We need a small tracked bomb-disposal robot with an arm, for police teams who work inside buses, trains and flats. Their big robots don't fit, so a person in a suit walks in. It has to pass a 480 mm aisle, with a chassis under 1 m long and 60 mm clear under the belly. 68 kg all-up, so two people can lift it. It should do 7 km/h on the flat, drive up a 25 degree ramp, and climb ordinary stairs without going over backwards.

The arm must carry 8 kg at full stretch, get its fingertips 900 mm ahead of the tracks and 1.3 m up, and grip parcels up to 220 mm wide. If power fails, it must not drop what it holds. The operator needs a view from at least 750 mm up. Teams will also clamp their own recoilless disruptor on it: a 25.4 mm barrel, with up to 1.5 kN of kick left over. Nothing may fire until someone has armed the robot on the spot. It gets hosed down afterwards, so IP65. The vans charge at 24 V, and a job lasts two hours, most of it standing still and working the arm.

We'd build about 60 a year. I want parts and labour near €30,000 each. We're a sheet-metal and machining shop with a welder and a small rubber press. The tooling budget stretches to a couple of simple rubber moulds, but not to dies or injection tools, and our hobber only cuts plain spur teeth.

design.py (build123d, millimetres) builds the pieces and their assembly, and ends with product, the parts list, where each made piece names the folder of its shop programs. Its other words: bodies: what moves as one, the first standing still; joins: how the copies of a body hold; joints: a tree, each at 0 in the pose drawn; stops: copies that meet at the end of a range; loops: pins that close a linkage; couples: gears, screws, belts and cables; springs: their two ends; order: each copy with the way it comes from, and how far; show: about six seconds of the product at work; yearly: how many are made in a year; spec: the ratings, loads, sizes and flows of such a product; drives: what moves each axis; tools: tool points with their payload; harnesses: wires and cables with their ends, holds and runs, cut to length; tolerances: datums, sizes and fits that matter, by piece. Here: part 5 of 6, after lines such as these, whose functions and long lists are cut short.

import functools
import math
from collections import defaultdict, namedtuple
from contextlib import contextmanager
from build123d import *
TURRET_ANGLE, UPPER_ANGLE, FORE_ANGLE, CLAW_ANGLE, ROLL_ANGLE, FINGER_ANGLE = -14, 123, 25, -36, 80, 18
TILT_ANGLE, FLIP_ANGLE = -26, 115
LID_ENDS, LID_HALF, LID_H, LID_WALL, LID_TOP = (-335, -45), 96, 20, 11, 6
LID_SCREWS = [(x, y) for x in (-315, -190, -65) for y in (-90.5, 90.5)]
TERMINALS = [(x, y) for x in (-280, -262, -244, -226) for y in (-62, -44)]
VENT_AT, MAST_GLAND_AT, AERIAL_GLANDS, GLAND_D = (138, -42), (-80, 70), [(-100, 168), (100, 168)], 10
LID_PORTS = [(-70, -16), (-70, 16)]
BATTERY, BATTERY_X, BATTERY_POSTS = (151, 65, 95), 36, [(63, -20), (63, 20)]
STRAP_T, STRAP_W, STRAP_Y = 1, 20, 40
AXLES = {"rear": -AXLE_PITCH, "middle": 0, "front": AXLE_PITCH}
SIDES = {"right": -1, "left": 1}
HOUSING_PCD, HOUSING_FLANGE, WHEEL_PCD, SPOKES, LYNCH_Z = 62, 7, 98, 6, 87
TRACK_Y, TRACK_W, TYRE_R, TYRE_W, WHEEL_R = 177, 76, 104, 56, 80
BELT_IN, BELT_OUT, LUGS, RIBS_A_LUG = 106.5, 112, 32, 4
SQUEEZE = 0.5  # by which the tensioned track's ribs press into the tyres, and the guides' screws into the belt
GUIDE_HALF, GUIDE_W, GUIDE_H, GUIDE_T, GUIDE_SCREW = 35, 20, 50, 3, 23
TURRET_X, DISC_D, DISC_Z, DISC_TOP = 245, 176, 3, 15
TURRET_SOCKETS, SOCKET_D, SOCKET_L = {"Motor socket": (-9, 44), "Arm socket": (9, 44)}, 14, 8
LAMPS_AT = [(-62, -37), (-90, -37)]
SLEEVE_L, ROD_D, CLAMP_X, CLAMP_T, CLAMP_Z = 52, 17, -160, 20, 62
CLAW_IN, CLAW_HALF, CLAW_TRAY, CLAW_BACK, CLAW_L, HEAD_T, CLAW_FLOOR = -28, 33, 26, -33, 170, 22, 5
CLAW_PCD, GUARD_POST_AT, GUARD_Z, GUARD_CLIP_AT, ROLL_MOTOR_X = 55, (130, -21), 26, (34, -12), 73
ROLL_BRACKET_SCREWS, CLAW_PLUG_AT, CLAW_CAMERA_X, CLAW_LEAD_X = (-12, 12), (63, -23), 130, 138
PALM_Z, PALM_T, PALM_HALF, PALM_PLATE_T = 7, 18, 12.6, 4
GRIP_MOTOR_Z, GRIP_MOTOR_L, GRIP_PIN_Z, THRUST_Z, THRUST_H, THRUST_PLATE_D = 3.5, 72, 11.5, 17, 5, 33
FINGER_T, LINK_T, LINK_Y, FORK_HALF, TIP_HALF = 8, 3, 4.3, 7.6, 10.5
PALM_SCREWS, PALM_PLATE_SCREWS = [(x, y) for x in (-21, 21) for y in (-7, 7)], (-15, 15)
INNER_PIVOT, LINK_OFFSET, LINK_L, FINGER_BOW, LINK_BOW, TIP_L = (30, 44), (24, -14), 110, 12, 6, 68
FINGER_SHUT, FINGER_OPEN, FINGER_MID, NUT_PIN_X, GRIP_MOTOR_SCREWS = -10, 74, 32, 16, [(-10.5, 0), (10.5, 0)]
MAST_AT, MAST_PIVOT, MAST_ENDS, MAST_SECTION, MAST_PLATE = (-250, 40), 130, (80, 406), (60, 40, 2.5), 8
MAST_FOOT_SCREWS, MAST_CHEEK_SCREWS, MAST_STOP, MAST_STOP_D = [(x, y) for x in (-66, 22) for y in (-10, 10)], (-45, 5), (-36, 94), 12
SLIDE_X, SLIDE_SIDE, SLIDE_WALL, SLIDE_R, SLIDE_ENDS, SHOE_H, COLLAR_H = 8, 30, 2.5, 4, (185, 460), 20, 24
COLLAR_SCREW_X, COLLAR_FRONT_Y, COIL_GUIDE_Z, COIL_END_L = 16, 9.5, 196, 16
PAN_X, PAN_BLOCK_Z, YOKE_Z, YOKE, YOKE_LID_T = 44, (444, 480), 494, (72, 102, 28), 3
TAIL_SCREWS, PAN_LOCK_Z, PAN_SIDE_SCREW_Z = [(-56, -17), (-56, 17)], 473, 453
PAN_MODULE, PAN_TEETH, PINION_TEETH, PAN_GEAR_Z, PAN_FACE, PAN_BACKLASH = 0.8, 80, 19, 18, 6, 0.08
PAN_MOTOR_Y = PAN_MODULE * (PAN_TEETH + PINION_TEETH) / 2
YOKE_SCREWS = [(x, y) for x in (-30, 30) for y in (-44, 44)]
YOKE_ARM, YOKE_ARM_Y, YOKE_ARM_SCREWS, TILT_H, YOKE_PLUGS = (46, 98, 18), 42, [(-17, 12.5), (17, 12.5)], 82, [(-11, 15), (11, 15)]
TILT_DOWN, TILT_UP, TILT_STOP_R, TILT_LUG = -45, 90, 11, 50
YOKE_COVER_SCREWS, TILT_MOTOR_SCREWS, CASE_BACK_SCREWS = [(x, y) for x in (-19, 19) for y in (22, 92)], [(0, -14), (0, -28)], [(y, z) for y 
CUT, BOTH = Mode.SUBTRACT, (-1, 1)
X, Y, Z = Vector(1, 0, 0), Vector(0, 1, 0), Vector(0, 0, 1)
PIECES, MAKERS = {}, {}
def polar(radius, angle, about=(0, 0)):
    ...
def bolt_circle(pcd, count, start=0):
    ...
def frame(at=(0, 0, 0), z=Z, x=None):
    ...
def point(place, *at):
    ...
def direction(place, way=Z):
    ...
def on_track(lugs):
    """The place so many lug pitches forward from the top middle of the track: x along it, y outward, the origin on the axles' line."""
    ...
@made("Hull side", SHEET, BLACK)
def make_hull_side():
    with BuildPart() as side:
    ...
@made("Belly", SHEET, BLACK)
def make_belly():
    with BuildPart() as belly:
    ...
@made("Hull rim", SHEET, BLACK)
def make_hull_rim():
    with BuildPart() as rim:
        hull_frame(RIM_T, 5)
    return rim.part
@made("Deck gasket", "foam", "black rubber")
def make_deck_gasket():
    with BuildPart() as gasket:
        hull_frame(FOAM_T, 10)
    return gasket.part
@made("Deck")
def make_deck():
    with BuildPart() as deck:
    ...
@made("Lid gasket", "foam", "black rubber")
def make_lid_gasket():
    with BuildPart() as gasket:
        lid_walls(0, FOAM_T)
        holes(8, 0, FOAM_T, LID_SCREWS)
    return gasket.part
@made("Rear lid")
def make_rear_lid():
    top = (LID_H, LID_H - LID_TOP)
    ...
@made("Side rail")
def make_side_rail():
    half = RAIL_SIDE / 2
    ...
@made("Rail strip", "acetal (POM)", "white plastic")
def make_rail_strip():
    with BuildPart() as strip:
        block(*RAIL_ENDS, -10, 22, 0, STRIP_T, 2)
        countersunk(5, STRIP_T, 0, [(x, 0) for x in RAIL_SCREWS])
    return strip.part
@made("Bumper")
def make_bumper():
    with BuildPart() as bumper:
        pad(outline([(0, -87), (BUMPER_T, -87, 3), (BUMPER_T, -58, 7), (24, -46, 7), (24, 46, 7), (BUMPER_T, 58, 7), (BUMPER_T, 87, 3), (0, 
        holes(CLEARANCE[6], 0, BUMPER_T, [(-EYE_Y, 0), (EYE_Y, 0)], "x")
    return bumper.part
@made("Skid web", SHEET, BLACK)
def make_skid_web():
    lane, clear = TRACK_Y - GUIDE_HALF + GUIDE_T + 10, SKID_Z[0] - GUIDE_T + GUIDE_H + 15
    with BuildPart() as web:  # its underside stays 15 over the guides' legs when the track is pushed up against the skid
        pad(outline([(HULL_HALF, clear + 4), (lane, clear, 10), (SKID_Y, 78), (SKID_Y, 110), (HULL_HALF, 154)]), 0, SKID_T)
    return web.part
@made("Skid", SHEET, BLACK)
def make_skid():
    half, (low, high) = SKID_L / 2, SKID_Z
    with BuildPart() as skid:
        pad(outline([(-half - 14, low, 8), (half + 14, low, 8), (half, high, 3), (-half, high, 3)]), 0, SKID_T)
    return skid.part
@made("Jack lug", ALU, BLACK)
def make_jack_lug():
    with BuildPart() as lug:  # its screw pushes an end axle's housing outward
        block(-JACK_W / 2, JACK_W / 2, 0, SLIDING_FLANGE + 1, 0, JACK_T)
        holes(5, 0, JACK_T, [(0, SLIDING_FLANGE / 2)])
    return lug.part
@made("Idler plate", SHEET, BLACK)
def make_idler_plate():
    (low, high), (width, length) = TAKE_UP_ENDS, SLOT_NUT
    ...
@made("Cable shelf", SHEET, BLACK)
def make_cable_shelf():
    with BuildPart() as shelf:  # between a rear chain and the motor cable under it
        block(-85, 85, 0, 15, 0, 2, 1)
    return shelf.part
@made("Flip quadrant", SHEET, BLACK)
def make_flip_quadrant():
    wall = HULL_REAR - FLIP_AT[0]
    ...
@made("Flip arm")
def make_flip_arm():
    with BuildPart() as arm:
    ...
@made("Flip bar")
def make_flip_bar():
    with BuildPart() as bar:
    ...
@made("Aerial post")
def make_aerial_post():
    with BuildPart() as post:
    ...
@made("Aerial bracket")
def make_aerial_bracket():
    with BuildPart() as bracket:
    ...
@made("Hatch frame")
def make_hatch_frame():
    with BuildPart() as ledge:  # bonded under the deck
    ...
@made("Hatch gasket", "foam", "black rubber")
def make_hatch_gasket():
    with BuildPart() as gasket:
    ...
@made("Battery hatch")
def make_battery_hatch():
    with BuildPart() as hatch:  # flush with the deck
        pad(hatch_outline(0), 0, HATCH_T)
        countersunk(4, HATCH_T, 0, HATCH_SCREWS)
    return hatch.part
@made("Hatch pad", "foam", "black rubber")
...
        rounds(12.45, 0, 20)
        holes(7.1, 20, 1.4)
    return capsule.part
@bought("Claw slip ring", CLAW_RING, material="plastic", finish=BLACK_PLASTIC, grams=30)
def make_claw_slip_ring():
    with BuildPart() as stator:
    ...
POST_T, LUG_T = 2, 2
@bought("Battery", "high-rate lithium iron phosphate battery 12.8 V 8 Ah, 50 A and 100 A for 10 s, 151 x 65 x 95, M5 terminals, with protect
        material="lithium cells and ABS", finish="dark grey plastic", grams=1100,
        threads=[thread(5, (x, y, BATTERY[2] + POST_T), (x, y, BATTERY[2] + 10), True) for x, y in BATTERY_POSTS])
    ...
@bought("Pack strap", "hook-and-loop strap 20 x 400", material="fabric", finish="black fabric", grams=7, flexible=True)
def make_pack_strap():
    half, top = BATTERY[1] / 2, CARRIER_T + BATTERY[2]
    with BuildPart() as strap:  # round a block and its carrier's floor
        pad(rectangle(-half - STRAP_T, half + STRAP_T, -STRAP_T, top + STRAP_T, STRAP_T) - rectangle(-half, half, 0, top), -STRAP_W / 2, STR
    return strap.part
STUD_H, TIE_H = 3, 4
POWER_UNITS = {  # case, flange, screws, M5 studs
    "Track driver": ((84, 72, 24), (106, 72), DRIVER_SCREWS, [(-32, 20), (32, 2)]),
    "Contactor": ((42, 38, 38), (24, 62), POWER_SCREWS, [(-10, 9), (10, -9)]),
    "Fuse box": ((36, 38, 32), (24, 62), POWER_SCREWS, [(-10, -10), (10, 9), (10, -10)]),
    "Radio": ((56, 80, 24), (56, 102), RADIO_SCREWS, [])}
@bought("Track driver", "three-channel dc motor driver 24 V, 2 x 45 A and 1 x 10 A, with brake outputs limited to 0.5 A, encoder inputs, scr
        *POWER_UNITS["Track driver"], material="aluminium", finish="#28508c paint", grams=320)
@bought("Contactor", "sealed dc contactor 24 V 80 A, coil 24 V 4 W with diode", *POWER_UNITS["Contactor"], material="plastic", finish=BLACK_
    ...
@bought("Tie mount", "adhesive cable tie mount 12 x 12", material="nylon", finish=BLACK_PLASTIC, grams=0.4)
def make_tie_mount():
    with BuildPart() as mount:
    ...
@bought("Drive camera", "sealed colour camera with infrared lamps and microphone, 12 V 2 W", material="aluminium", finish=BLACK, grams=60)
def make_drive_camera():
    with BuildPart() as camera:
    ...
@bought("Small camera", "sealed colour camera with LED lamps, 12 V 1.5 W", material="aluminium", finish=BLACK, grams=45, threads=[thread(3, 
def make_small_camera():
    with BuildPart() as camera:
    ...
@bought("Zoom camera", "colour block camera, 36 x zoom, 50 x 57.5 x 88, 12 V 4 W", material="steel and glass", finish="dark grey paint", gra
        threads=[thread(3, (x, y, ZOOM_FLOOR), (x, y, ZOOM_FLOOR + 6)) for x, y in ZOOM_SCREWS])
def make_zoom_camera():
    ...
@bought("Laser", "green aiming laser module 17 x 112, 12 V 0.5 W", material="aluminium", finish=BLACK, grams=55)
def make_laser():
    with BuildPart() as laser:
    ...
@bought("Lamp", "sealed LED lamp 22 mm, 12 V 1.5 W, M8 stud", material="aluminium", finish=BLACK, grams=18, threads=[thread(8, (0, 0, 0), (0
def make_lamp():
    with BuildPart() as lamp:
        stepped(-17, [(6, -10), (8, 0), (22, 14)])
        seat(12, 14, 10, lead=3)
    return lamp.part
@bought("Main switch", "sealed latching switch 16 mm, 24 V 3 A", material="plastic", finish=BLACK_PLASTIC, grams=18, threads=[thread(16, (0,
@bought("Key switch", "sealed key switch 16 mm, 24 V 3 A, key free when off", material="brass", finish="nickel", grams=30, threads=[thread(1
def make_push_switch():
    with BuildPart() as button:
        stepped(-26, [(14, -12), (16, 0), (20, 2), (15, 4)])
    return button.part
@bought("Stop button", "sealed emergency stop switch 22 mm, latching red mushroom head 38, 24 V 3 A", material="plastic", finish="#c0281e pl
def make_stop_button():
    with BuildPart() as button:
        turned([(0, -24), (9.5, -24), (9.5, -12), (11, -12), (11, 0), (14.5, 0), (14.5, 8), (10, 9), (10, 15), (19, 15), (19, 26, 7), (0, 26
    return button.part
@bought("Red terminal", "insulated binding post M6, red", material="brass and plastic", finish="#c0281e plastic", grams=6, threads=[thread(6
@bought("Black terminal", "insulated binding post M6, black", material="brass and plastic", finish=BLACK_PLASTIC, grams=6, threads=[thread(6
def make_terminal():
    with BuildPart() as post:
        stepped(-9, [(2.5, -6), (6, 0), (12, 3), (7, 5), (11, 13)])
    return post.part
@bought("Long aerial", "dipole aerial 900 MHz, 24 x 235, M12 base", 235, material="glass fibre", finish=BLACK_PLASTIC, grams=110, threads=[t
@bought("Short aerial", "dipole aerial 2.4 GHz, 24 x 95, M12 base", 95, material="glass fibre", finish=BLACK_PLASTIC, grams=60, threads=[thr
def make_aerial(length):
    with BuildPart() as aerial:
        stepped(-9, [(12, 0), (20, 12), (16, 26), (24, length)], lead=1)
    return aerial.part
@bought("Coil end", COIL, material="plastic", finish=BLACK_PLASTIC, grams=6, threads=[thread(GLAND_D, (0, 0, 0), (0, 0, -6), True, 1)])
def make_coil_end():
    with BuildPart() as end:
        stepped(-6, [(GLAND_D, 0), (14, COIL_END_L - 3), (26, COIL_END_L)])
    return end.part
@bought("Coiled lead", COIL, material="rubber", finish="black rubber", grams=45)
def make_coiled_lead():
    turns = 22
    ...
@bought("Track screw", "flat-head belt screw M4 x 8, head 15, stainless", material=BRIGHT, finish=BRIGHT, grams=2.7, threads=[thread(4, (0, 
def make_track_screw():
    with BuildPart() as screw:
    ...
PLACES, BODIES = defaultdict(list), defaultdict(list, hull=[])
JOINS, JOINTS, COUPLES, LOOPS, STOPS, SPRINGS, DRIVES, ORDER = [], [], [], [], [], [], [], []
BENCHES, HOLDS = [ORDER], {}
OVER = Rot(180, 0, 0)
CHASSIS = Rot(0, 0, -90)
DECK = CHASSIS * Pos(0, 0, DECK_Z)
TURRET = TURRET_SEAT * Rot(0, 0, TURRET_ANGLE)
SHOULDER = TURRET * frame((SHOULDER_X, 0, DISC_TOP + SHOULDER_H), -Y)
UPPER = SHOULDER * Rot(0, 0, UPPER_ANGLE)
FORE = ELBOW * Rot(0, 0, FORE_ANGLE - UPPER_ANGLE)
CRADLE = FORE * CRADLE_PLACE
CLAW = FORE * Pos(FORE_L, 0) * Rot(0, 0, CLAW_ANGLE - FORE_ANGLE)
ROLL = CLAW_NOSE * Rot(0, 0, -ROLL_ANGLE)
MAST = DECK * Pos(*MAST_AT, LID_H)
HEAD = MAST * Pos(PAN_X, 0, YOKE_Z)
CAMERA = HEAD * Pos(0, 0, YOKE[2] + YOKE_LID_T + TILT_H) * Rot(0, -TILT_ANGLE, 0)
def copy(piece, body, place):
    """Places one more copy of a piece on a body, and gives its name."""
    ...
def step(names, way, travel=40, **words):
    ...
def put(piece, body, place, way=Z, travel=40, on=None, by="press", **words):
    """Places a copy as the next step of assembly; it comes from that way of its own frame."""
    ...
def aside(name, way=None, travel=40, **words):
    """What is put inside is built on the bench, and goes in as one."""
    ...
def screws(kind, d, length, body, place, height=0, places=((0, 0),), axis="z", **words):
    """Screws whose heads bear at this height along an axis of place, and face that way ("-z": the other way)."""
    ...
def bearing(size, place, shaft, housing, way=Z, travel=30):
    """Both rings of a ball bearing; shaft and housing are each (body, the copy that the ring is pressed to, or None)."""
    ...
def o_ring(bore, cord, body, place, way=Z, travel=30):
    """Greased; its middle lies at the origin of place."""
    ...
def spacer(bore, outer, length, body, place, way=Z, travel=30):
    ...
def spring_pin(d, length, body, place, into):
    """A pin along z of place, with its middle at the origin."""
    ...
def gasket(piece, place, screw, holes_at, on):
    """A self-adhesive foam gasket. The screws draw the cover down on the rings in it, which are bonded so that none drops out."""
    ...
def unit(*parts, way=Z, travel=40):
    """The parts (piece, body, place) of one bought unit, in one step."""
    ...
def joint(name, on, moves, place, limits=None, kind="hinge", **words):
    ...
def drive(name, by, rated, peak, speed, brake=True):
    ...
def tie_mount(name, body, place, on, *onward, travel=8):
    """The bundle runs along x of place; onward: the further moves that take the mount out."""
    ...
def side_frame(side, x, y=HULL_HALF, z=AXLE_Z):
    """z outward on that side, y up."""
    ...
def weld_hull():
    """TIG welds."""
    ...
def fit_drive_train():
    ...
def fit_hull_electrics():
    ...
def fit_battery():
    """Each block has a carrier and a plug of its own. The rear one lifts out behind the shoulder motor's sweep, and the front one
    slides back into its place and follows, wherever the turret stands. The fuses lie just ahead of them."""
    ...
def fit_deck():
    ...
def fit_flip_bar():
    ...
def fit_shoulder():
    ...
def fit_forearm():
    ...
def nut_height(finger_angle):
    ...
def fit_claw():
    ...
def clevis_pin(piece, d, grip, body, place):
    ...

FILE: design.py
def fit_jaws():
    """Each jaw is a parallelogram: finger, outer link and tip. The nut's pins work in the fingers' slots."""
    flats = {jaw: ROLL * Rot(0, 0, turn) * frame(z=-Y) for jaw, turn in (("upper", 0), ("lower", 180))}
    for jaw, flat in flats.items():
        finger, link = (flat * Pos(*pivot) * Rot(0, 0, -FINGER_ANGLE) for pivot in (INNER_PIVOT, OUTER_PIVOT))
        swivel = flat * Pos(NUT_PIN_X, nut_height(FINGER_ANGLE)) * Rot(0, 0, FINGER_MID - FINGER_ANGLE + 90)
        put("Nut pin", f"{jaw} nut pin", swivel)
        put("Finger", f"{jaw} finger", finger * Pos(0, 0, -FINGER_T / 2), Vector(polar(1, FINGER_MID)))
        put("Finger spacer", f"{jaw} link", link * Pos(LINK_BOW, LINK_L / 2, -LINK_Y))
        for side, axis, face in ((-1, "-z", OVER), (1, "z", Location())):
            put("Finger link", f"{jaw} link", link * Pos(0, 0, side * (LINK_Y + LINK_T / 2) - LINK_T / 2), side * Z)
            screws("Button screw", 3, 6, f"{jaw} link", link, side * (LINK_Y + LINK_T), [(LINK_BOW, LINK_L / 2)], axis)
            for pivot, d, length in ((finger, FINGER_PIN_D, 8.4), (link, PIN_D, 5.1)):
                spacer(d, d + 4, length, "palm", pivot * face * Pos(0, 0, PALM_HALF - length))
        joint(f"{jaw} finger", "palm", f"{jaw} finger", finger)
        joint(f"{jaw} link", "palm", f"{jaw} link", link)
        tip = finger * Pos(0, LINK_L) * Rot(0, 0, FINGER_ANGLE)
        block_name = put("Jaw tip", f"{jaw} tip", tip, Y)
        flanks = [(*polar(2 + PAD_L / 2, side * (90 + VEE_ANGLE), VEE_ROOT), side * VEE_ANGLE) for side in BOTH]
        for x, y, slope in (*flanks, (TIP_FACE, TIP_L - PAD_L / 2, 0)):
            put("Jaw pad", f"{jaw} tip", tip * Pos(x, y) * Rot(0, 0, slope) * frame(z=-X, x=Z), X, 30, block_name, "glue")
        for at in ((0, 0), LINK_OFFSET):
            clevis_pin("Tip pin", PIN_D, TIP_PIN_L, f"{jaw} tip", tip * Pos(*at))
        joint(f"{jaw} tip", f"{jaw} finger", f"{jaw} tip", tip)
        LOOPS.append({"between": [f"{jaw} tip", f"{jaw} link"], "at": point(tip, *LINK_OFFSET), "axis": direction(tip)})
        reach = [NUT_LEVER / math.cos(math.radians(angle - FINGER_MID)) for angle in (FINGER_ANGLE, FINGER_MID, FINGER_OPEN)]
        joint(f"{jaw} nut pin", f"{jaw} finger", f"{jaw} nut pin", swivel * frame(z=Y), [round(end - reach[0], 2) for end in reach[1:]], "slide")
        LOOPS.append({"between": [f"{jaw} nut pin", "grip nut"], "at": point(swivel), "axis": direction(swivel)})
    for flat in flats.values():
        put("Palm plate", "palm", flat * Pos(0, 0, PALM_HALF))
        screws("Button screw", 4, 12, "palm", flat, PALM_HALF + PALM_PLATE_T, [(x, PALM_Z + PALM_T / 2) for x in PALM_PLATE_SCREWS])
    for flat in flats.values():
        for piece, d, pivot in (("Finger pin", FINGER_PIN_D, INNER_PIVOT), ("Palm pin", PIN_D, OUTER_PIVOT)):
            clevis_pin(piece, d, PALM_PIN_L, "palm", flat * Pos(*pivot) * Rot(0, 0, -90))


def fit_mast():
    gasket("Lid gasket", DECK, 4, LID_SCREWS, "Deck-1")
    with aside("rear lid", [0, 0, 1], 40):
        tie_mount("terminals", "hull", DECK * Pos(-185, -53, LID_H - LID_TOP) * OVER, put("Rear lid", "hull", DECK))
        HOLDS["lid"] = put("Mast gland", "hull", DECK * Pos(*MAST_GLAND_AT, LID_H))
        for at in LID_PORTS:
            put("Tall port cap", "hull", DECK * Pos(*at, LID_H))
        for k, at in enumerate(TERMINALS):
            put("Black terminal" if k % 2 else "Red terminal", "hull", DECK * Pos(*at, LID_H))
    screws("Sunk screw", 4, 25, "hull", DECK, LID_H, LID_SCREWS)
    with aside("mast foot", [0, 0, 1], 30):
        put("Mast foot", "hull", MAST)
        for name, side in SIDES.items():
            put(f"{name.title()} mast cheek", "hull", MAST * frame((0, side * (MAST_HALF + MAST_PLATE / 2) + MAST_PLATE / 2, 0), -Y), Y)
            screws("Sunk screw", 4, 20, "hull", MAST, 0, [(x, side * (MAST_HALF + MAST_PLATE / 2)) for x in MAST_CHEEK_SCREWS], "-z")
        put("Clinch nut", "hull", MAST * frame((0, -MAST_HALF - MAST_PLATE, MAST_PIVOT), -Y), on="Right mast cheek-1")
        stop = put("Mast stop", "hull", MAST * frame((MAST_STOP[0], 0, MAST_STOP[1]), Y), -X)
        for side, axis in ((-1, "-y"), (1, "y")):
            screws("Button screw", 5, 16, "hull", MAST, side * (MAST_HALF + MAST_PLATE), [MAST_STOP], axis)
    screws("Button screw", 6, 14, "hull", MAST, MAST_PLATE, MAST_FOOT_SCREWS)
    with aside("mast", [0, 0, 1], 90):
        tube = put("Mast tube", "mast", MAST)
        put("Coil guide", "mast", MAST * Pos(0, 0, COIL_GUIDE_Z), -Z, 130, tube, "weld")
        for at in TAIL_SCREWS:
            put("Thumb screw", "mast", MAST * Pos(*at, COIL_GUIDE_Z))
        rest = spring_pin(5, 40, "mast", MAST * frame((SLIDE_X, 0, SLIDE_ENDS[0] - 2.5), Y), tube)
        with aside("mast slide", [0, 0, 1], 240):
            slide = put("Mast slide", "mast slide", MAST * Pos(SLIDE_X, 0))
            shoe = put("Mast shoe", "mast slide", MAST * Pos(0, 0, SLIDE_ENDS[0]), -Z)
            spring_pin(5, 50, "mast slide", MAST * frame((1, 0, SLIDE_ENDS[0] + SHOE_H / 2), X), slide)
        collar = put("Mast collar", "mast", MAST * Pos(0, 0, MAST_ENDS[1]), travel=90)
        for side, axis in ((-1, "-y"), (1, "y")):
            screws("Button screw", 4, 12, "mast", MAST, side * MAST_HALF, [(-COLLAR_SCREW_X, COLLAR_Z)], axis)
            screws("Button screw", 4, 4, "mast", MAST, side * MAST_HALF, [(COLLAR_SCREW_X, COLLAR_Z)], axis)
            screws("Button screw", 4, 6, "mast", MAST, MAST_SECTION[0] / 2, [(side * COLLAR_FRONT_Y, COLLAR_Z)], "x")
        thumb = put("Thumb screw", "mast", MAST * frame((SLIDE_X - SLIDE_SIDE / 2, 0, COLLAR_Z), -X))
    pivot = MAST * frame((0, MAST_HALF + MAST_PLATE, MAST_PIVOT), Y, Z)
    put("Fold lever", "hull", pivot, travel=70)
    reach = MAST_ENDS[1] - COLLAR_H - SLIDE_ENDS[0] - SHOE_H
    joint("mast fold", "hull", "mast", MAST * frame((0, 0, MAST_PIVOT), -Y), (0, 90), holds_by=["Right mast cheek-1", tube])
    joint("mast slide", "mast", "mast slide", MAST * Pos(SLIDE_X, 0, COLLAR_Z), (0, reach), "slide", holds_by=[thumb, slide])
    STOPS.extend({"joint": name, "at": at, "between": pair} for name, at, pair in (
        ("mast fold", 0, [tube, stop]), ("mast fold", 90, [tube, stop]), ("mast slide", 0, [slide, rest]), ("mast slide", reach, [shoe, collar])))


def fit_head():
    top, seal = YOKE[2] + YOKE_LID_T, Pos(0, TILT_H, (TILT_BOSS_Y - YOKE_ARM_Y) / 2)
    arms = {side: HEAD * frame((0, side * YOKE_ARM_Y, top), side * Y, -side * X) for side in (-1, 1)}
    spring_pin(5, 40, "mast slide", MAST * frame((SLIDE_X, 0, SLIDE_ENDS[1] - 8), Y), put("Pan block", "mast slide", MAST))
    foot, head = MAST * Pos(PAN_X, 0, COIL_GUIDE_Z + 6), MAST * Pos(PAN_X, 0, PAN_BLOCK_Z[0]) * OVER
    put("Coil end", "mast", foot, travel=10)
    put("Coil end", "mast slide", head, travel=10)
    coil = put("Coiled lead", "mast", foot * Pos(0, 0, COIL_END_L), in_place="wound")
    SPRINGS.append({"copy": coil, "from": ["mast", point(foot, 0, 0, COIL_END_L)], "to": ["mast slide", point(head, 0, 0, COIL_END_L)]})
    neck = put("Pan neck", "mast slide", HEAD)
    screws("Button screw", 5, 12, "mast slide", MAST, -21.98, [(PAN_X, PAN_LOCK_Z)], "-y")  # its tip locks the neck
    screws("Button screw", 5, 8, "mast slide", MAST, -21, [(PAN_X, PAN_SIDE_SCREW_Z)], "-y")
    with aside("yoke base", [0, 0, 1], 40):
        base = put("Yoke base", "yoke", HEAD)
        screws("Button screw", 3, 3, "yoke", HEAD, YOKE[0] / 2, YOKE_PLUGS, "x")
        for z in (9, 2):
            bearing("6804", HEAD * Pos(0, 0, z), ("mast slide", neck), ("yoke", base), -Z)
    gear = put("Pan gear", "mast slide", HEAD * Pos(0, 0, PAN_GEAR_Z), on=neck, by="glue")
    ring, rotor = unit(("Mast slip ring", "mast slide", HEAD * Pos(0, 0, 4)), ("Mast slip ring rotor", "yoke", HEAD * Pos(0, 0, 5.5)))
    JOINS.extend([[ring, neck, "glue"], [rotor, "Yoke lid-1", "glue"]])
    motor = HEAD * Pos(0, PAN_MOTOR_Y, top) * OVER
    with aside("yoke", [0, 0, 1], 30):
        put("Yoke lid", "yoke", HEAD * Pos(0, 0, YOKE[2]))
        by = unit(("Pan motor", "yoke", motor), ("Pan motor shaft", "pan pinion", motor * Rot(0, 0, -90)), way=-Z)
        screws("Cap screw", 2, 6, "yoke", HEAD, YOKE[2], PAN_MOTOR_SCREWS, "-z")
        pinion = put("Pan pinion", "pan pinion", HEAD * Pos(0, PAN_MOTOR_Y, PAN_GEAR_Z - 0.5) * Rot(0, 0, 90), -Z)
        screws("Set screw", 3, 4, "pan pinion", PLACES["Pan pinion"][0], 5.5, [(0, -3.5)], "x")
        drive("pan", by, 1.1, 1.7, 42, False)
        with aside("camera", [0, 0, 1], 40):
            case = put("Camera case", "camera", CAMERA)
            put("Camera window", "camera", CAMERA * frame((CASE_FRONT + 1, 0, 0), X), on=case, by="glue")
            put("Tilt hub", "camera", hub := CAMERA * frame((0, -TILT_HUB_Y, 0), Y), path=[direction(CAMERA, way) for way in (20 * Y, -80 * X)])
            screws("Sunk screw", 3, 10, "camera", CAMERA, -TILT_BOSS_Y, TILT_HUB_SCREWS, "-y")
            put("Zoom camera", "camera", CAMERA, -X, 110)
            screws("Button screw", 3, 12, "camera", CAMERA, -CAMERA_TOP, ZOOM_SCREWS, "-z")
            with aside("tilt drive", direction(arms[-1]), 20):
                put("Right yoke arm", "yoke", arms[-1])
                by = unit(("Tilt motor", "yoke", arms[-1] * Pos(0, TILT_H, 2) * Rot(0, 180, 0)), ("Tilt motor shaft", "camera", CAMERA * frame((0, -YOKE_ARM_Y - 2, 0), Y, -X)), way=-Z)
                screws("Sunk screw", 3, 6, "yoke", arms[-1] * Pos(0, TILT_H), 0, TILT_MOTOR_SCREWS, "-z")
                o_ring(6, 1.8, "yoke", arms[-1] * seal, -Z)
            screws("Set screw", 4, 16, "camera", hub, -18.5, [(0, TILT_HUB_T / 2)], "-x")
            o_ring(12, 1.8, "yoke", arms[1] * seal)
            stop = put("Left yoke arm", "yoke", arms[1])
            put("Tilt trunnion", "camera", CAMERA * frame(z=Y), on=case, by="glue")
        screws("Tapping screw", 2.9, 13, "yoke", HEAD, YOKE[2], YOKE_FOOT_SCREWS, "-z")
    screws("Button screw", 3, 10, "yoke", HEAD, top, YOKE_SCREWS)
    put("Yoke bridge", "yoke", HEAD * Pos(0, 0, top), path=[[0, 0, 10], direction(HEAD, -70 * X)], on="Yoke lid-1", by="glue")
    for arm in arms.values():
        put("Yoke cover", "yoke", arm * Pos(0, 0, YOKE_ARM[2]))
        screws("Tapping screw", 2.9, 9.5, "yoke", arm, YOKE_ARM[2] + 1.5, YOKE_COVER_SCREWS)
    put("Camera back", "camera", CAMERA * frame((CASE_BACK - 1.5, 0, 0), X), -Z)
    screws("Tapping screw", 2.9, 9.5, "camera", CAMERA, CASE_BACK - 1.5, CASE_BACK_SCREWS, "-x")
    joint("pan", "mast slide", "yoke", HEAD)
    joint("pan pinion", "yoke", "pan pinion", PLACES["Pan pinion"][0])
    joint("tilt", "yoke", "camera", CAMERA * frame(z=-Y), ends := (TILT_DOWN - TILT_ANGLE, TILT_UP - TILT_ANGLE))
    STOPS.extend({"joint": "tilt", "at": at, "between": [case, stop]} for at in ends)
    COUPLES.append({"follows": "pan pinion", "drive": "pan", "ratio": PAN_TEETH / PINION_TEETH, "between": [pinion, gear]})
    drive("tilt", by, 1, 1.5, 30)


def fit_tracks():
    for side, sign in SIDES.items():
        for station, x in AXLES.items():
            body, place = f"{side} {station} wheel", side_frame(sign, x) * Rot(0, 0, -6)
            with aside(body, direction(place), 70):
                put("Wheel coupler", body, place)
                wheel = put("Wheel", body, place * Pos(0, 0, WHEEL_Z), travel=60)
                screws("Button screw", 6, 12, body, place, WHEEL_Z - 1, bolt_circle(WHEEL_PCD, SPOKES, 180 / SPOKES))
                put("Tyre", body, place * Pos(0, 0, WHEEL_Z), travel=60, on=wheel, by="glue")
            nut = put("Wheel nut", body, place * Pos(0, 0, 78))
            put("Lynch pin", body, place * Pos(0, 0, LYNCH_Z), Y, 24, nut, "snap")
        loop = side_frame(sign, 0, TRACK_Y)
        stations = [loop * on_track(k + 0.5) for k in range(0, LUGS, 2)]
        # Track and guides run round with the tyres, by friction; they are listed with the hull
        for station in stations:
            put("Track guide", "hull", station * frame((0, BELT_IN, 0), -Y, Z), -Z, 55)
        put("Track", "hull", loop, in_place="wound", on=put("Track cord", "hull", loop, in_place="wound"), by="overmould")
        for station in stations:
            step([copy("Track screw", "hull", station * frame((0, BELT_OUT - SQUEEZE, z), Y)) for z in (-GUIDE_SCREW, GUIDE_SCREW)], direction(station, Y), 12)


weld_hull()
fit_drive_train()
fit_hull_electrics()
fit_deck()
fit_flip_bar()
fit_shoulder()
fit_forearm()
fit_claw()
fit_battery()
fit_mast()
fit_head()
fit_tracks()


# ---------------------------------------------------------------- Wiring
# Rails
#   BATTERY  two 12 V batteries, each on an SB50 pair, in series by MIDDLE, 24 V: by 16 mm2 and a 50 A fuse to the contactor; by a 3 A fuse
#            to the main board, and from there by a diode to the charging socket
#   DRIVE24  from the contactor, 24 V 50 A, to the track driver. The stop button lies in the contactor's coil, and cuts every drive.
#   ARM24    from two outputs of the track driver, 24 V: one fused at 10 A, on doubled cores, to joint boards 3 and 4 (7.2 A with all four
#            motors at their rating); one fused at 5 A to joint boards 1 and 2 (3.1 A)
#   FEED     24 V for one brake, behind a resettable fuse of 0.35 A on its joint board, or the track driver's limit of 0.5 A
#   +24V     from the main switch, 1.3 A of the fuse's 3: main board, contactor coil, and the isolated converter that charges the tools' reservoir
#   OUT BACK a pair of tool terminals: 24 V from that reservoir, floating, 2 A into a dead short; by stop button, key switch and two relays
#   RADIO12  the radio's own converter; the controller has another
#   +12V     a third converter, 2 A, for five cameras, lamps and lasers (1.3 A), and for the joint boards' logic during a stop. It is limited
#            to 1.3 A toward the arm (ARM12), to 0.7 A toward the mast (MAST12), and on each board again to 0.55 A (OUT12)
#   CAMGND   the cameras' return, which meets GND only on the main board
# The main board also carries a tilt sensor, by which it limits the arm's reach on slopes
# Loads (the brakes and encoders share their motor's driver and harness; on the arm ENCA and ENCB are an absolute encoder's clock and data)
#   track motors 22.5 A, peak 43 A   track driver 1, 2     Right track, Left track
#   shoulder motor 5.6 A, peak 8.4 A track driver 3        Arm trunk, Shoulder motor
#   turret motor 2.5 A               joint board 1, J3     Turret;    front camera J5: Front camera;  lamps J6: Arm trunk, Upper arm
#   pan and tilt motors 0.2 A        joint board 2, J3 J4  Mast, Neck, Head;  zoom camera J5: the same
#   elbow 2.9 A and grip 1.2 A       joint board 3, J3 J4  Elbow; Claw and Grip;  aiming camera J5: Aim
#   wrist 2 A and roll 0.7 A         joint board 4, J3 J4  Wrist; Claw;  claw camera J5: Claw;  lasers J6: Aim
#   contactor coil                   main board J1         Hull loom
#   stop button, key switch          main board J8         Interlock
# Outside the housings the cores lie in a closed sleeve, potted at its ends and branches, on which glands and grommets seal.

BUS_NETS, BUS_PAIRS = "ARM24 ARM24 +12V A VIDEO GND GND CAMGND B CAMGND", ((4, 9), (5, 10))  # the pins of the data pair and the video pair
HARNESSES = []


def ptfe(gauge, nets, colours, amps=0.05):
    return [(net, f"AWG{gauge} PTFE {colour}", amps) for net, colour in zip(nets.split(), colours.split())]

def motor_cores(k, size="AWG22 PTFE", amps=2, signal=26):
    """Armature, brake and encoder on channel k."""
    return [(f"M{k}A", f"{size} red", amps), (f"M{k}B", f"{size} blue", amps), *ptfe(24, f"FEED{k} BRAKE{k}", "brown grey", 0.15),
            *ptfe(signal, f"+5V GND ENC{k}A ENC{k}B", "orange black green white")]


def camera_cores(gauge=26):
    return ptfe(gauge, "OUT12 CAMGND", "orange black", 0.3) + ptfe(gauge, "PICTURE", "yellow")


BUS_CORES = [*ptfe(20, "ARM24 ARM24", "red red", 5), *ptfe(24, "+12V", "orange", 1), *ptfe(28, "A VIDEO", "green yellow"),
             *ptfe(20, "GND GND", "black black", 5), *ptfe(24, "CAMGND", "brown", 1), *ptfe(28, "B CAMGND", "white brown")]
LIGHT_CORES, SHOULDER_CORES = ptfe(28, "OUT12 LIGHT", "orange violet", 0.25), motor_cores(3, "AWG20 PTFE", 5.6)
PAN_CORES, TILT_CORES, ZOOM_CORES = ptfe(28, "M1A M1B", "red blue", 0.2), ptfe(28, "M2A M2B", "brown grey", 0.2), camera_cores(28) + ptfe(28, "ZOOM", "white")
GRIP_CORES = ptfe(26, "M2A M2B", "pink violet", 1.2)


def wires(start, finish, cores, first=1, last=1):
    """Cores from pin first of one end, and pin last of the other, onward."""
    return [[net, f"{start}.{first + k}", f"{finish}.{last + k}", size, amps] for k, (net, size, amps) in enumerate(cores)]


SCREENED = {"AWG20": (0.5, 3.4), "AWG24": (0.25, 4), "AWG26": (0.14, 2.6), "AWG28": (0.08, 2)}  # mm2 of a core, and the cable's diameter


def screened(start, finish, cores, first=1, last=None):
    """The same cores as one screened PTFE cable."""
    area, d = SCREENED[cores[0][1].split()[0]]
    return [{"kind": f"{len(cores)}x{area} screened{' twisted pair' * (len(cores) == 2)} PTFE robot cable", "d": d, "from": start, "to": finish,
             "cores": [[net, str(first + k), str((last or first) + k), size.split()[-1], amps] for k, (net, size, amps) in enumerate(cores)]}]


def bus_power(start, finish):
    return [wire for pin, wire in enumerate(wires(start, finish, BUS_CORES), 1) if not any(pin in pair for pair in BUS_PAIRS)]


def twisted_pair(start, finish, cores, pins, far_pins=None):
    cable, = screened(start, finish, cores)
    for core, near, far in zip(cable["cores"], pins, far_pins or pins):
        core[1:3] = str(near), str(far)
    return cable


def bus_signals(start, finish):
    return [twisted_pair(start, finish, [BUS_CORES[pin - 1] for pin in pair], pair) for pair in BUS_PAIRS]


def fed_by(branch, cores):
    """The same cores or wires where they leave the main board, whose 12 V is this limited branch."""
    return [[f"{branch}>{net}" if net == "+12V" else net, *rest] for net, *rest in cores]


def place_of(name):
    piece, number = name.rsplit("-", 1)
    return PLACES[piece][int(number) - 1]


def end(on, by, at, out, row=None, **words):
    """A plug, terminal or lead, in the coordinates of the copy that it is on."""
    place = place_of(on)
    return {"on": on, "by": by, "at": point(place, *at), "out": direction(place, out), **({"row": direction(place, row)} if row else {}), **words}


def socket(board_name, ref, **words):
    return {"board": board_name, "ref": ref, "keyed": "numbered sleeve", **words}


def motor_lead(axis, angle):
    size = GEAR_MOTORS[axis]
    return end(f"{axis} motor-1", "lead", (*polar(size.face.side / 2 - 4, angle), 4 - size.length), Vector(polar(1, angle)))


def hold(word, name, at, along):
    place = place_of(HOLDS[name])
    return {word: HOLDS[name], "at": point(place, *at), "along": direction(place, along)}


def gland(name, **words):
    return {**hold("by", name, (0, 0, 4.5), Z), **words}


def clip(name):
    return {**hold("by", name, (0, 11, 5), X), "after": HOLDS[name]}


def tie(name, bundle, **words):
    return {**hold("tie", name, (0, 0, TIE_H + bundle / 2), X), **words}


def fork(place, at, along):
    return {"at": point(place, *at), "along": direction(place, Vector(along).normalized())}


def via(place, *points):
    return [point(place, *at) for at in points]


def covered(cover, *way):
    return {"via": list(way), "cover": cover}


def harness(name, after, ends, holds, runs, wires=(), **words):
    HARNESSES.append({"name": name, "after": after, "ends": ends, "holds": holds, "runs": runs, "wires": list(wires), **words})


def lead(name, after, start, finish, cores, *way, cover=None):
    """A harness with two ends and no hold."""
    run = ["a", *way, "b"]
    harness(name, after, {"a": start, "b": finish}, {}, [covered(cover, *run) if cover else run], wires("a", "b", cores))


def stud(on, k, out):
    size, *_, studs = POWER_UNITS[on]
    return end(f"{on}-1", "ring M5", (*studs[k], size[2] + STUD_H), out, Z)


HULL_WIRED = "Joint board-2"


def wire_power():
    heavy = lambda net, start, finish, colour="red": [net, start, finish, f"16 mm2 silicone {colour}", 50]
    post = lambda battery, k, angle: end(battery, "ring M5", (*BATTERY_POSTS[k], BATTERY[2] + POST_T), Vector(polar(1, angle)), Z)
    plug = lambda battery, out, **words: end(battery, "SB50", (-5, 0, BATTERY[2] + STRAP_T + 8), out, -Y, keyed="either block may go on either plug", **words)
    halves = {}
    for name, battery, minus, plus in (("front", "Battery-1", "MIDDLE", "BATTERY"), ("rear", "Battery-2", "GND", "MIDDLE")):
        harness(f"{name.title()} block", f"@{name} battery", {"plus": post(battery, 0, 135), "minus": post(battery, 1, 225), "plug": plug(battery, X, mates=f"Supply.{name}")}, {},
                [["plus", 32, "plug"], ["minus", 32, "plug"]], [heavy(plus, "plus.1", "plug.2"), heavy(minus, "minus.1", "plug.1", "black")])
        halves[name] = plug(battery, -X, mates=f"{name.title()} block.plug", after="@rear battery")
    harness("Supply", HULL_WIRED, {**halves, "fuse": stud("Fuse box", 0, -Y), "driver": stud("Track driver", 0, -Y)}, {},
            [["front", 170, *via(CHASSIS, (88, -58, 184), (112, -50, 181), (128, -38, 158), (125, -18, 120)), "fuse"],
             ["rear", 104, point(CHASSIS, BATTERY_X, -61, 184), "front"],
             ["rear", 235, *via(CHASSIS, (12, -64, 183), (BATTERY_X, -71, 182), (105, -70, 182), (131, -64, 155), (134, -58, 120)), "driver"]],
            [heavy("BATTERY", "front.2", "fuse.1"), heavy("MIDDLE", "rear.2", "front.1"), heavy("GND", "rear.1", "driver.1", "black")])
    for name, net, start, finish, length in (("Fused plus", "BATTERY", stud("Fuse box", 1, X), stud("Contactor", 0, -X), 27),
                                             ("Switched plus", "DRIVE24", stud("Contactor", 1, -Y), stud("Track driver", 1, Y), 53)):
        harness(name, HULL_WIRED, {"a": start, "b": finish}, {}, [["a", length, "b"]], [heavy(net, "a.1", "b.1")])
    for k, side, plug, span, down, across in (
            (1, "right", end("Track driver-1", "ferrule", (6, 36, 12), Y, X, pitch=5), 138, (-203, 80, 87), [160, *via(CHASSIS, (154, 95, 86), (170, 55, 88))]),
            (2, "left", end("Track driver-1", "ferrule", (42, -8, 14), X, Y, pitch=5), 91, (-108, -80, 87), [212, *via(CHASSIS, (221, -103, 85), (249, -76, 87))])):
        cores = motor_cores(k, "4 mm2 silicone", 22.5)
        harness(f"{side.title()} track", "Radio-1", {"motor": end(f"Track motor-{k}", "lead", (0, -22, -133), -Y), "driver": plug},
                {name: tie(f"{side} track {name}", 10) for name in ("rear", "middle", "front")},
                [covered("sleeve", "motor", 80, point(CHASSIS, *down), "rear", span, "middle", span, "front", *across, "driver")],
                wires("motor", "driver", cores[:2]), cables=screened("motor", "driver", cores[2:], 3))


def wire_hull():
    main, last = "Main board-1", HULL_WIRED
    harness("Hull loom", last,
            {"supply": socket(main, "J1"), "bus": socket(main, "J2"), "turret": socket("Joint board-1", "J1"), "fuse": stud("Fuse box", 2, -Y),
             "driver": end("Track driver-1", "pluggable 3.81 5", (-12, -22, 24), Z, X),
             "coil": end("Contactor-1", "JST XH 2", (-12, -19, 32), -Y, X)},
            {"fork": fork(CHASSIS, (-92, -22, 202), (1, -1, -0.3)), "rear": tie("loom rear", 6), "front": tie("loom front", 6),
             "drop": fork(CHASSIS, (152, -76, 170), (0.6, 0.8, -0.9)), "floor": tie("loom floor", 4)},
            [["supply", 68, point(CHASSIS, -114, 2, 212), "fork"], ["bus", 44, point(CHASSIS, -112, -12, 207), "fork"],
             covered("braid", "fork", 125, point(CHASSIS, -66, -75, 182), "rear", 141, "front", 56, point(CHASSIS, 138, -98, 180), "drop"),
             ["drop", 62, "driver"], ["drop", 130, point(CHASSIS, 158, -30, 122), "fuse"], ["drop", 125, point(CHASSIS, 180, -30, 122), "coil"],
             covered("twisted", "drop", 150, *via(CHASSIS, (190, -60, 142), (226, -45, 112)), "floor", 95, *via(CHASSIS, (230, 22, 108), (232, 46, 118)), "turret")],
            fed_by("ARM12", bus_power("bus", "turret")) + [
                ["BATTERY", "supply.1", "fuse.1", "AWG20 PTFE red", 3], ["ARM24", "supply.2", "driver.1", "AWG20 PTFE brown", 5],
                ["GND", "supply.5", "driver.2", "AWG20 PTFE black", 3], ["GND", "supply.6", "driver.3", "AWG20 PTFE black", 3],
                ["RUN", "supply.4", "coil.1", "AWG24 PTFE grey", 0.2], ["COIL", "coil.2", "supply.8", "AWG24 PTFE blue", 0.2]],
            cables=[*bus_signals("bus", "turret"), twisted_pair("supply", "driver", ptfe(26, "A B", "green white"), (3, 7), (4, 5))])
    lead("Mast bus", last, socket(main, "J3"), socket("Joint board-2", "J2"), fed_by("MAST12", BUS_CORES), 75, point(CHASSIS, -212, 26, 210), cover="twisted")
    harness("Radio", last, {"board": socket(main, "J4"), "radio": end("Radio-1", "JST PH 5", (18, 40, 14), Y, X)}, {},
            [["board", 180, *via(CHASSIS, (-225, 38, 198), (-262, 60, 160), (-274, 62, 110)), "radio"]],
            cables=screened("board", "radio", ptfe(26, "RADIO12 GND", "orange black", 0.5) + ptfe(26, "RADIO_TX RADIO_RX RADIO_VIDEO", "green white yellow")))
    harness("Rear camera", last, {"board": socket(main, "J5"), "camera": end("Drive camera-2", "lead", (0, 0, -22), -Z)}, {"tray": tie("rear camera", 2)},
            [["board", 80, point(CHASSIS, -228, -10, 197), "tray", 110, *via(CHASSIS, (-298, -47, 170), (-318, -20, 162)), "camera"]], cables=screened("board", "camera", camera_cores(28)))
    harness("Front camera", last, {"board": socket("Joint board-1", "J5"), "camera": end("Drive camera-1", "lead", (0, 0, -22), -Z)}, {},
            [["board", 100, *via(CHASSIS, (315, 20, 125), (322, 5, 155)), "camera"]], cables=screened("board", "camera", camera_cores(28)))
    harness("Turret", last, {"board": socket("Joint board-1", "J3"), "motor": end("Turret motor-1", "JST XH 8", (13.5, 0, 4 - GEAR_MOTORS["Turret"].length), X, Y)}, {},
            [covered("sleeve", "board", 180, *via(CHASSIS, (235, 70, 110), (180, 72, 92), (130, 66, 112)), "motor")],
            wires("board", "motor", motor_cores(1, amps=2.5)[:2]), cables=screened("board", "motor", motor_cores(1)[2:], 3))
    harness("Rear wall", last,
            {"board": socket(main, "J6"), "tether": end("Tether socket-1", "solder", (0, 0, -8), -Z, X, pitch=2),
             "charger": end("Charging socket-1", "solder", (0, 0, -8), -Z, X, pitch=3), "switch": end("Main switch-1", "JST XH 2", (0, 0, -26), -Z, X)},
            {"tray": tie("tray", 4), "radio": tie("rear wall", 4)},
            [covered("braid", "board", 70, point(CHASSIS, -212, -28, 198), "tray", 135, *via(CHASSIS, (-266, -52, 160), (-255, -22, 120)), "radio"),
             ["radio", 100, "tether"], ["radio", 100, "charger"], ["radio", 60, "switch"]],
            wires("board", "charger", ptfe(22, "CHARGER GND", "red black", 2), 5) + wires("board", "switch", ptfe(22, "BATTERY +24V", "red brown", 2), 7),
            cables=screened("board", "tether", ptfe(28, "TETHER_A TETHER_B TETHER_VIDEO GND", "green white yellow black")))
    harness("Interlock", last,
            {"board": socket(main, "J8"), "stop": end("Stop button-1", "JST PH 2", (0, 0, -24), -Z, X), "key": end("Key switch-1", "JST XH 2", (0, 0, -26), -Z, X)},
            {"tray": tie("interlock", 3)},
            [covered("braid", "board", 100, *via(CHASSIS, (-215, -22, 200), (-262, -18, 190)), "tray"),
             ["tray", 90, *via(CHASSIS, (-296, -50, 178), (-305, -58, 166), (-318, -47, 163)), "stop"],
             ["tray", 185, *via(CHASSIS, (-292, -50, 176), (-290, -48, 158), (-292, 10, 156), (-305, 42, 161)), "key"]],
            wires("board", "stop", ptfe(24, "STOP RUN", "violet grey", 0.3)) + wires("board", "key", ptfe(24, "RUN ARMED", "grey pink", 0.1), 3))
    for (side, sign), aerial in zip(SIDES.items(), ("Long aerial", "Short aerial")):
        harness(aerial, last, {"radio": end("Radio-1", "SMA", (-18, sign * 30, 24), Z), "aerial": end(f"{aerial}-1", "SMA", (0, 0, -9), -Z, after=f"{aerial}-1", fitted_in_place=True)},
                {"wall": gland(f"{side} aerial")},
                [["radio", 145, *via(CHASSIS, (-312, sign * 60, 163), (-332, sign * 96, 168)), "wall", 170, *via(CHASSIS, (-402, sign * 105, 195), (-370, sign * 126, 262)), "aerial"]],
                cables=[{"kind": "coax RG316 double-screened", "d": 2.9, "from": "radio", "to": "aerial"}])
    posts = {f"post {k + 1}": end(f"{'Black' if k % 2 else 'Red'} terminal-{k // 2 + 1}", "solder", (0, 0, -9), -Z) for k in range(len(TERMINALS))}
    harness("Terminals", last, {"board": socket(main, "J7"), **posts}, {"lid": tie("terminals", 4)},
            [covered("braid", "board", 140, *via(CHASSIS, (-150, -36, 200), (-128, -56, 198), (-150, -68, 204)), "lid"),
             *[["lid", -162 - x, post] for post, (x, _) in zip(posts, TERMINALS)]],
            [[f"{'BACK' if k % 2 else 'OUT'}{k // 2 + 1}", f"board.{k + 1}", f"{post}.1", f"AWG24 PTFE {'black' if k % 2 else 'red'}", 2] for k, post in enumerate(posts)])


def wire_arm():
    """Arm and shoulder motor unplug on the turret, and the bus parts again behind the upper arm's access plate.
    Housings go on after the wires have passed the glands. In the trunk, data, video, encoder and the shoulder's armature each have a screen of their own."""
    threaded = functools.partial(socket, fitted_in_place=True)
    lamps = {f"lamp {k}": end(f"Lamp-{k}", "solder", (0, 0, -17), -Z, X, pitch=3) for k in (1, 2)}
    inline = functools.partial(end, "Upper arm tube-1", "Micro-Fit 2x5", (130, 22, -15), row=Y)
    cups = lambda piece, pitch: end(f"{piece}-1", "solder", (0, 0, -SOCKET_L), -Z, X, pitch=pitch, after="Arm socket-1")
    plug = lambda piece, pins, **words: end(f"{piece}-1", f"push-pull {pins}", (0, 0, 5), Z, X, keyed="keys A and B", **words)
    bus = bus_power("bus", "arm")
    feed = [[net, f"driver.{9 + k}", *rest] for k, (net, _, *rest) in enumerate(wire for wire in bus if wire[0] in ("ARM24", "GND"))]
    harness("Arm trunk", HULL_WIRED,
            {"bus": threaded("Joint board-1", "J2"), "light": threaded("Joint board-1", "J6"), "driver": end("Track driver-1", "pluggable 3.81 12", (16, -29, 24), Z, X, fitted_in_place=True),
             "motor": cups("Motor socket", 1.4), "arm": cups("Arm socket", 1)},
            {"floor": tie("trunk floor", 8), "side": tie("trunk side", 7), "spindle": hold("by", "spindle", (0, 0, -3), Z)},
            [["bus", 95, *via(CHASSIS, (316, 25, 114), (312, 4, 95)), "floor"], ["light", 80, *via(CHASSIS, (292, 20, 106), (303, 6, 94)), "floor"],
             covered("braid", "driver", 125, point(CHASSIS, 205, -72, 130), "side", 105, point(CHASSIS, 312, -28, 85), "floor"),
             # the loop on the floor lets the deck rise 190, so that a hand reaches the plugs
             covered("sleeve", "floor", 350, *via(CHASSIS, (250, -10, 92), (245, -40, 102), (278, -64, 108), (312, -38, 110), (292, -6, 108), (256, 0, 110), (TURRET_X, 0, 135)), "spindle"),
             ["spindle", 51, point(TURRET, -8, -4, 39), "motor"], ["spindle", 52, point(TURRET, -8, 4, 39), "arm"]],
            [wire for wire in bus if wire[0] not in ("ARM24", "GND")] + feed + wires("driver", "motor", SHOULDER_CORES[2:4], 3, 3) + wires("light", "arm", LIGHT_CORES, 1, 11),
            cables=bus_signals("bus", "arm") + screened("driver", "motor", SHOULDER_CORES[:2]) + screened("driver", "motor", SHOULDER_CORES[4:], 5))
    harness("Shoulder motor", "Lamp-2", {"plug": plug("Motor socket", 8, amps=10), "motor": end("Shoulder motor-1", "lead", (*polar(20, 140), -75), Vector(polar(1, 140)))}, {},
            [covered("sleeve", "plug", 60, "motor")], wires("plug", "motor", SHOULDER_CORES[:4]), cables=screened("plug", "motor", SHOULDER_CORES[4:], 5))
    harness("Upper arm", "Lamp-2", {"plug": plug("Arm socket", 12), "top": inline(-X, fitted_in_place=True), **lamps}, {"stand": tie("stand", 6), "tube": tie("tube low", 6)},
            [covered("sleeve", "plug", 140, *via(TURRET, (-104, 34, 46), (-70, 59, 50)), "stand",
                     295, *via(SHOULDER, (0, -80, -64), (18, -56, -76), (12, -22, -88), (0, 0, -60), (0, 0, -28)), *via(UPPER, (22, 0, -6), (45, 0, -6)), "tube", 32, "top"),
             *[covered("sleeve", "stand", 58, *via(SHOULDER, (-6, (y - 85) / 2, -53), (5, y, -41)), lamp) for lamp, (y, _) in zip(lamps, LAMPS_AT)]],
            bus_power("plug", "top") + [w for lamp in lamps for w in wires("plug", lamp, LIGHT_CORES, 11)], cables=bus_signals("plug", "top"))
    harness("Forearm bus", "@wrist drive",
            {"board": socket("Joint board-3", "J1"), "foot": inline(X, mates="Upper arm.top", after=HOLDS["cheek"], fitted_in_place=True)},
            {"in": gland("forearm"), "cheek": clip("cheek"), "out": gland("tube gland", after=HOLDS["cheek"]), "tube": tie("tube high", 6, after=HOLDS["cheek"])},
            [covered("sleeve", "foot", 32, "tube", 150, point(UPPER, 260, 28, 6), "out", 200, *via(UPPER, (318, 22, -60), (368, -35, -52)), "cheek",
                     375, *via(FORE, (30, -5, -75), (130, 10, -125), (197, 22, -85)), "in", 194, *via(FORE, (186, 20, 4), (120, 19, -4), (75, -2, -13)), "board")],
            bus_power("foot", "board"), cables=bus_signals("foot", "board"))
    lead("Bus link", "@wrist drive", socket("Joint board-3", "J2"), socket("Joint board-4", "J1"), BUS_CORES, 40, point(FORE, 152, -11, -15))
    for axis, k, amps, way in (("Elbow", 3, 2.9, [140, *via(FORE, (100, -10, -11), (160, 14, -8))]), ("Wrist", 4, 2, [80, *via(FORE, (200, -18, -12), (222, -2, -8))])):
        cores = motor_cores(1, amps=amps, signal=28)
        harness(axis, "@wrist drive", {"board": socket(f"Joint board-{k}", "J3"), "motor": motor_lead(axis, 270)}, {}, [["board", *way, "motor"]],
                wires("board", "motor", cores[:4]), cables=screened("board", "motor", cores[4:], 5))
    lasers = {f"laser {k}": end(f"Laser-{k}", "lead", (-ROD_D / 2, 0, 45), -X) for k in (1, 2)}
    harness("Aim", "@tool cradle",
            {"picture": threaded("Joint board-3", "J5"), "light": threaded("Joint board-4", "J6"), "camera": end("Small camera-1", "lead", (8, 12, 14), Y), **lasers},
            {"wall": gland("aim"), "fork": fork(CRADLE, (4, -28, 12), (0.3, 1, 0))},
            [covered("twisted", "picture", 205, *via(FORE, (150, 6, -11), (255, 2, -12)), "wall"), ["light", 108, *via(FORE, (228, 0, -12), (258, -4, -11)), "wall"],
             covered("sleeve", "wall", 110, *via(CRADLE, (20, -68, 38), (0, -60, 22)), "fork"), covered("sleeve", "fork", 32, "camera"),
             covered("sleeve", "fork", 55, *via(CRADLE, (15, -18, 10), (20, -34, 14)), "laser 1"), covered("sleeve", "fork", 90, *via(CRADLE, (14, 10, 5), (20, 36, 10)), "laser 2")],
            wires("picture", "camera", camera_cores()) + [w for laser in lasers for w in wires("light", laser, LIGHT_CORES)])
    later, cores = {"after": "@roll unit"}, motor_cores(2, "AWG26 PTFE", 0.7, 28)
    harness("Claw", "@wrist drive",
            {"roll": threaded("Joint board-4", "J4"), "grip": threaded("Joint board-3", "J4"), "picture": threaded("Joint board-4", "J5"),
             "motor": {**motor_lead("Roll", 130), "by": "JST PH 8", "row": direction(CLAW, X), "fitted_in_place": True, **later},
             "ring": end("Claw slip ring-1", "solder", (*polar(23.5, 190), 0), -Z, Y, pitch=3, **later),
             "camera": end("Small camera-2", "JST SH 3", (CLAW_LEAD_X - CLAW_CAMERA_X, 0, 0), -Z, X, fitted_in_place=True)},
            {"wall": gland("wrist"), "guard": clip("guard"), "mouth": {**hold("by", "mouth", (0, 0, -3), Z), "after": HOLDS["guard"]},
             "post": fork(CLAW, (*GUARD_POST_AT, CLAW_IN), Z)},
            [["roll", 120, *via(FORE, (240, -28, -12), (285, -12, -10)), "wall"], covered("twisted", "grip", 235, *via(FORE, (140, -33, -11), (270, -30, -12)), "wall"),
             ["picture", 115, *via(FORE, (250, 8, -12), (288, -4, -9)), "wall"],
             covered("sleeve", "wall", 175, *via(FORE, (315, -5, 72), (370, 0, 60)), "guard", 132, *via(CLAW, (85, -34, 42), (118, -24, 55)), "mouth", GUARD_Z - CLAW_IN + 1, "post"),
             ["post", 165, *via(CLAW, (118, -22, -39), (80, -22, -40), (10, -23, -42)), "motor"], ["post", 55, *via(CLAW, (118, -20, -38), (105, -21, -50)), "ring"],
             ["post", 85, *via(CLAW, (133, -26, -55), (140, -22, -78), (140, -8, -86)), "camera"]],
            wires("roll", "motor", cores[:4]) + wires("grip", "ring", GRIP_CORES),
            cables=screened("roll", "motor", cores[4:], 5) + screened("picture", "camera", camera_cores(28)))
    lead("Grip", "@grip drive", end("Claw slip ring rotor-1", "solder", (18, 0, 0), -Z, Y, pitch=2), end("Grip motor-1", "lead", (7, 0, 3.5 - GRIP_MOTOR_L), X), GRIP_CORES,
         16, cover="sleeve")


def wire_mast():
    motor_wires = lambda finish: wires("pan", finish, PAN_CORES) + wires("tilt", finish, TILT_CORES, 1, 3)
    harness("Mast", HULL_WIRED,
            {"pan": socket("Joint board-2", "J3"), "tilt": socket("Joint board-2", "J4"), "zoom": socket("Joint board-2", "J5"),
             "coil": end("Coil end-1", "M8 8", (0, 0, -6), -Z, fitted_in_place=True, after="Coil end-1")},
            {"fork": fork(CHASSIS, (-215, 48, 200), X), "lid": gland("lid")},
            [["pan", 100, point(CHASSIS, -270, 42, 202), "fork"], ["tilt", 70, point(CHASSIS, -248, 40, 202), "fork"], ["zoom", 90, point(CHASSIS, -250, 20, 205), "fork"],
             covered("sleeve", "fork", 168, point(CHASSIS, -110, 62, 186), "lid", 305, *via(MAST, (172, 32, 70), (120, 28, 105), (62, 8, 115)), "coil")],
            motor_wires("coil"), cables=screened("zoom", "coil", ZOOM_CORES, 1, 5))
    lead("Neck", "Pan gear-1", end("Coil end-2", "lead", (0, 0, -6), -Z), end("Mast slip ring-1", "solder", (0, 0, 0), -Z, X, pitch=1), PAN_CORES + TILT_CORES + ZOOM_CORES,
         98, *via(HEAD, *[(*polar(3.6, 120 * k), 3.6 * k - 36) for k in range(9)]))  # the slack for soldering lies coiled in the neck
    left, right = place_of("Left yoke arm-1"), place_of("Right yoke arm-1")
    harness("Head", "@yoke",
            {"ring": end("Mast slip ring rotor-1", "lead", (0, 0, 25), Z), "pan": end("Pan motor-1", "solder", (0, 0, -35), -Z, X, pitch=4),
             "tilt": end("Tilt motor-1", "solder", (0, -33, -8), -Y, X, pitch=4), "zoom": end("Zoom camera-1", "JST SH 4", (ZOOM_FRONT - ZOOM_BLOCK[0], 12, 0), -X, Z)},
            {"fork": fork(left, (10.5, 32, 6), Y)},
            [["ring", 100, *via(right, (4, 5, -32), (9.5, 3.5, 0), (8, 18, 8)), "tilt"], ["ring", 80, *via(left, (4, 5, -32), (9.5, 3.5, -12), (10.5, 3.5, 0), (10.5, 14, 6)), "fork"],
             ["fork", 32, point(left, 6, 46, 3), "pan"],
             ["fork", 145, *via(left, (6, 62, 13), (0, TILT_H, 8)), *via(CAMERA, (-12, 26.3, 0), (-47, 26.3, 0), (-55, 19, 0)), "zoom"]],
            motor_wires("ring") + wires("zoom", "ring", ZOOM_CORES, 1, 5))


wire_power()
wire_hull()
wire_arm()
wire_mast()


def depth(hinge):
    """How many joints lie between this one and the hull."""
    return sum(1 + depth(other) for other in JOINTS if other["moves"] == hinge["on"])

def copies(piece):
    shape = MAKERS[piece]()
    return [place * shape for place in PLACES[piece]]


if __name__ == "__main__":
    assembly = Compound(children=[
        *copies("Belly"),  # Belly
        *copies("Hull side"),  # Hull side
        *copies("Flip quadrant"),  # Flip quadrant
        *copies("Skid web"),  # Skid web
        *copies("Skid"),  # Skid
        *copies("Jack lug"),  # Jack lug
        *copies("Cable shelf"),  # Cable shelf
        *copies("Battery seat"),  # Battery seat
        *copies("Hull rim"),  # Hull rim
        *copies("Idler plate"),  # Idler plate
        *copies("Tie mount"),  # Tie mount
        *copies("Sliding housing"),  # Sliding housing
        *copies("Axle"),  # Axle
        *copies("Axle seal"),  # Axle seal
        *copies("Bearing 6004 inner ring"),  # Bearing 6004 inner ring
        *copies("Bearing 6004 outer ring"),  # Bearing 6004 outer ring
        *copies("Key 6x6x18"),  # Key 6x6x18
        *copies("Key 5x5x22"),  # Key 5x5x22
        *copies("Button screw M5x14"),  # Button screw M5x14
        *copies("Twin sprocket"),  # Twin sprocket
        *copies("Set screw M6x6"),  # Set screw M6x6
        *copies("Axle housing"),  # Axle housing
        *copies("Cap screw M5x12"),  # Cap screw M5x12
        *copies("Slot nut"),  # Slot nut
        *copies("Slot washer"),  # Slot washer
        *copies("Spacer ring 8x6"),  # Spacer ring 8x6
        *copies("Idler sprocket"),  # Idler sprocket
        *copies("Idler washer"),  # Idler washer
        *copies("Button screw M8x25"),  # Button screw M8x25
        *copies("Set screw M5x30"),  # Set screw M5x30
        *copies("Motor bracket"),  # Motor bracket
        *copies("Track motor"),  # Track motor
        *copies("Track motor shaft"),  # Track motor shaft
        *copies("Sunk screw M6x20"),  # Sunk screw M6x20
        *copies("Key 5x5x18"),  # Key 5x5x18
        *copies("Motor sprocket"),  # Motor sprocket
        *copies("Set screw M4x8"),  # Set screw M4x8
        *copies("Sealing washer"),  # Sealing washer
        *copies("Button screw M6x16"),  # Button screw M6x16
        *copies("Right motor chain"),  # Right motor chain
        *copies("Rear chain"),  # Rear chain
        *copies("Front chain"),  # Front chain
        *copies("Left motor chain"),  # Left motor chain
        *copies("Bumper"),  # Bumper
        *copies("Towing eye"),  # Towing eye
        *copies("Flange nut M6"),  # Flange nut M6
        *copies("Drive camera"),  # Drive camera
        *copies("Button screw M3x8"),  # Button screw M3x8
        *copies("Tether socket"),  # Tether socket
        *copies("Charging socket"),  # Charging socket
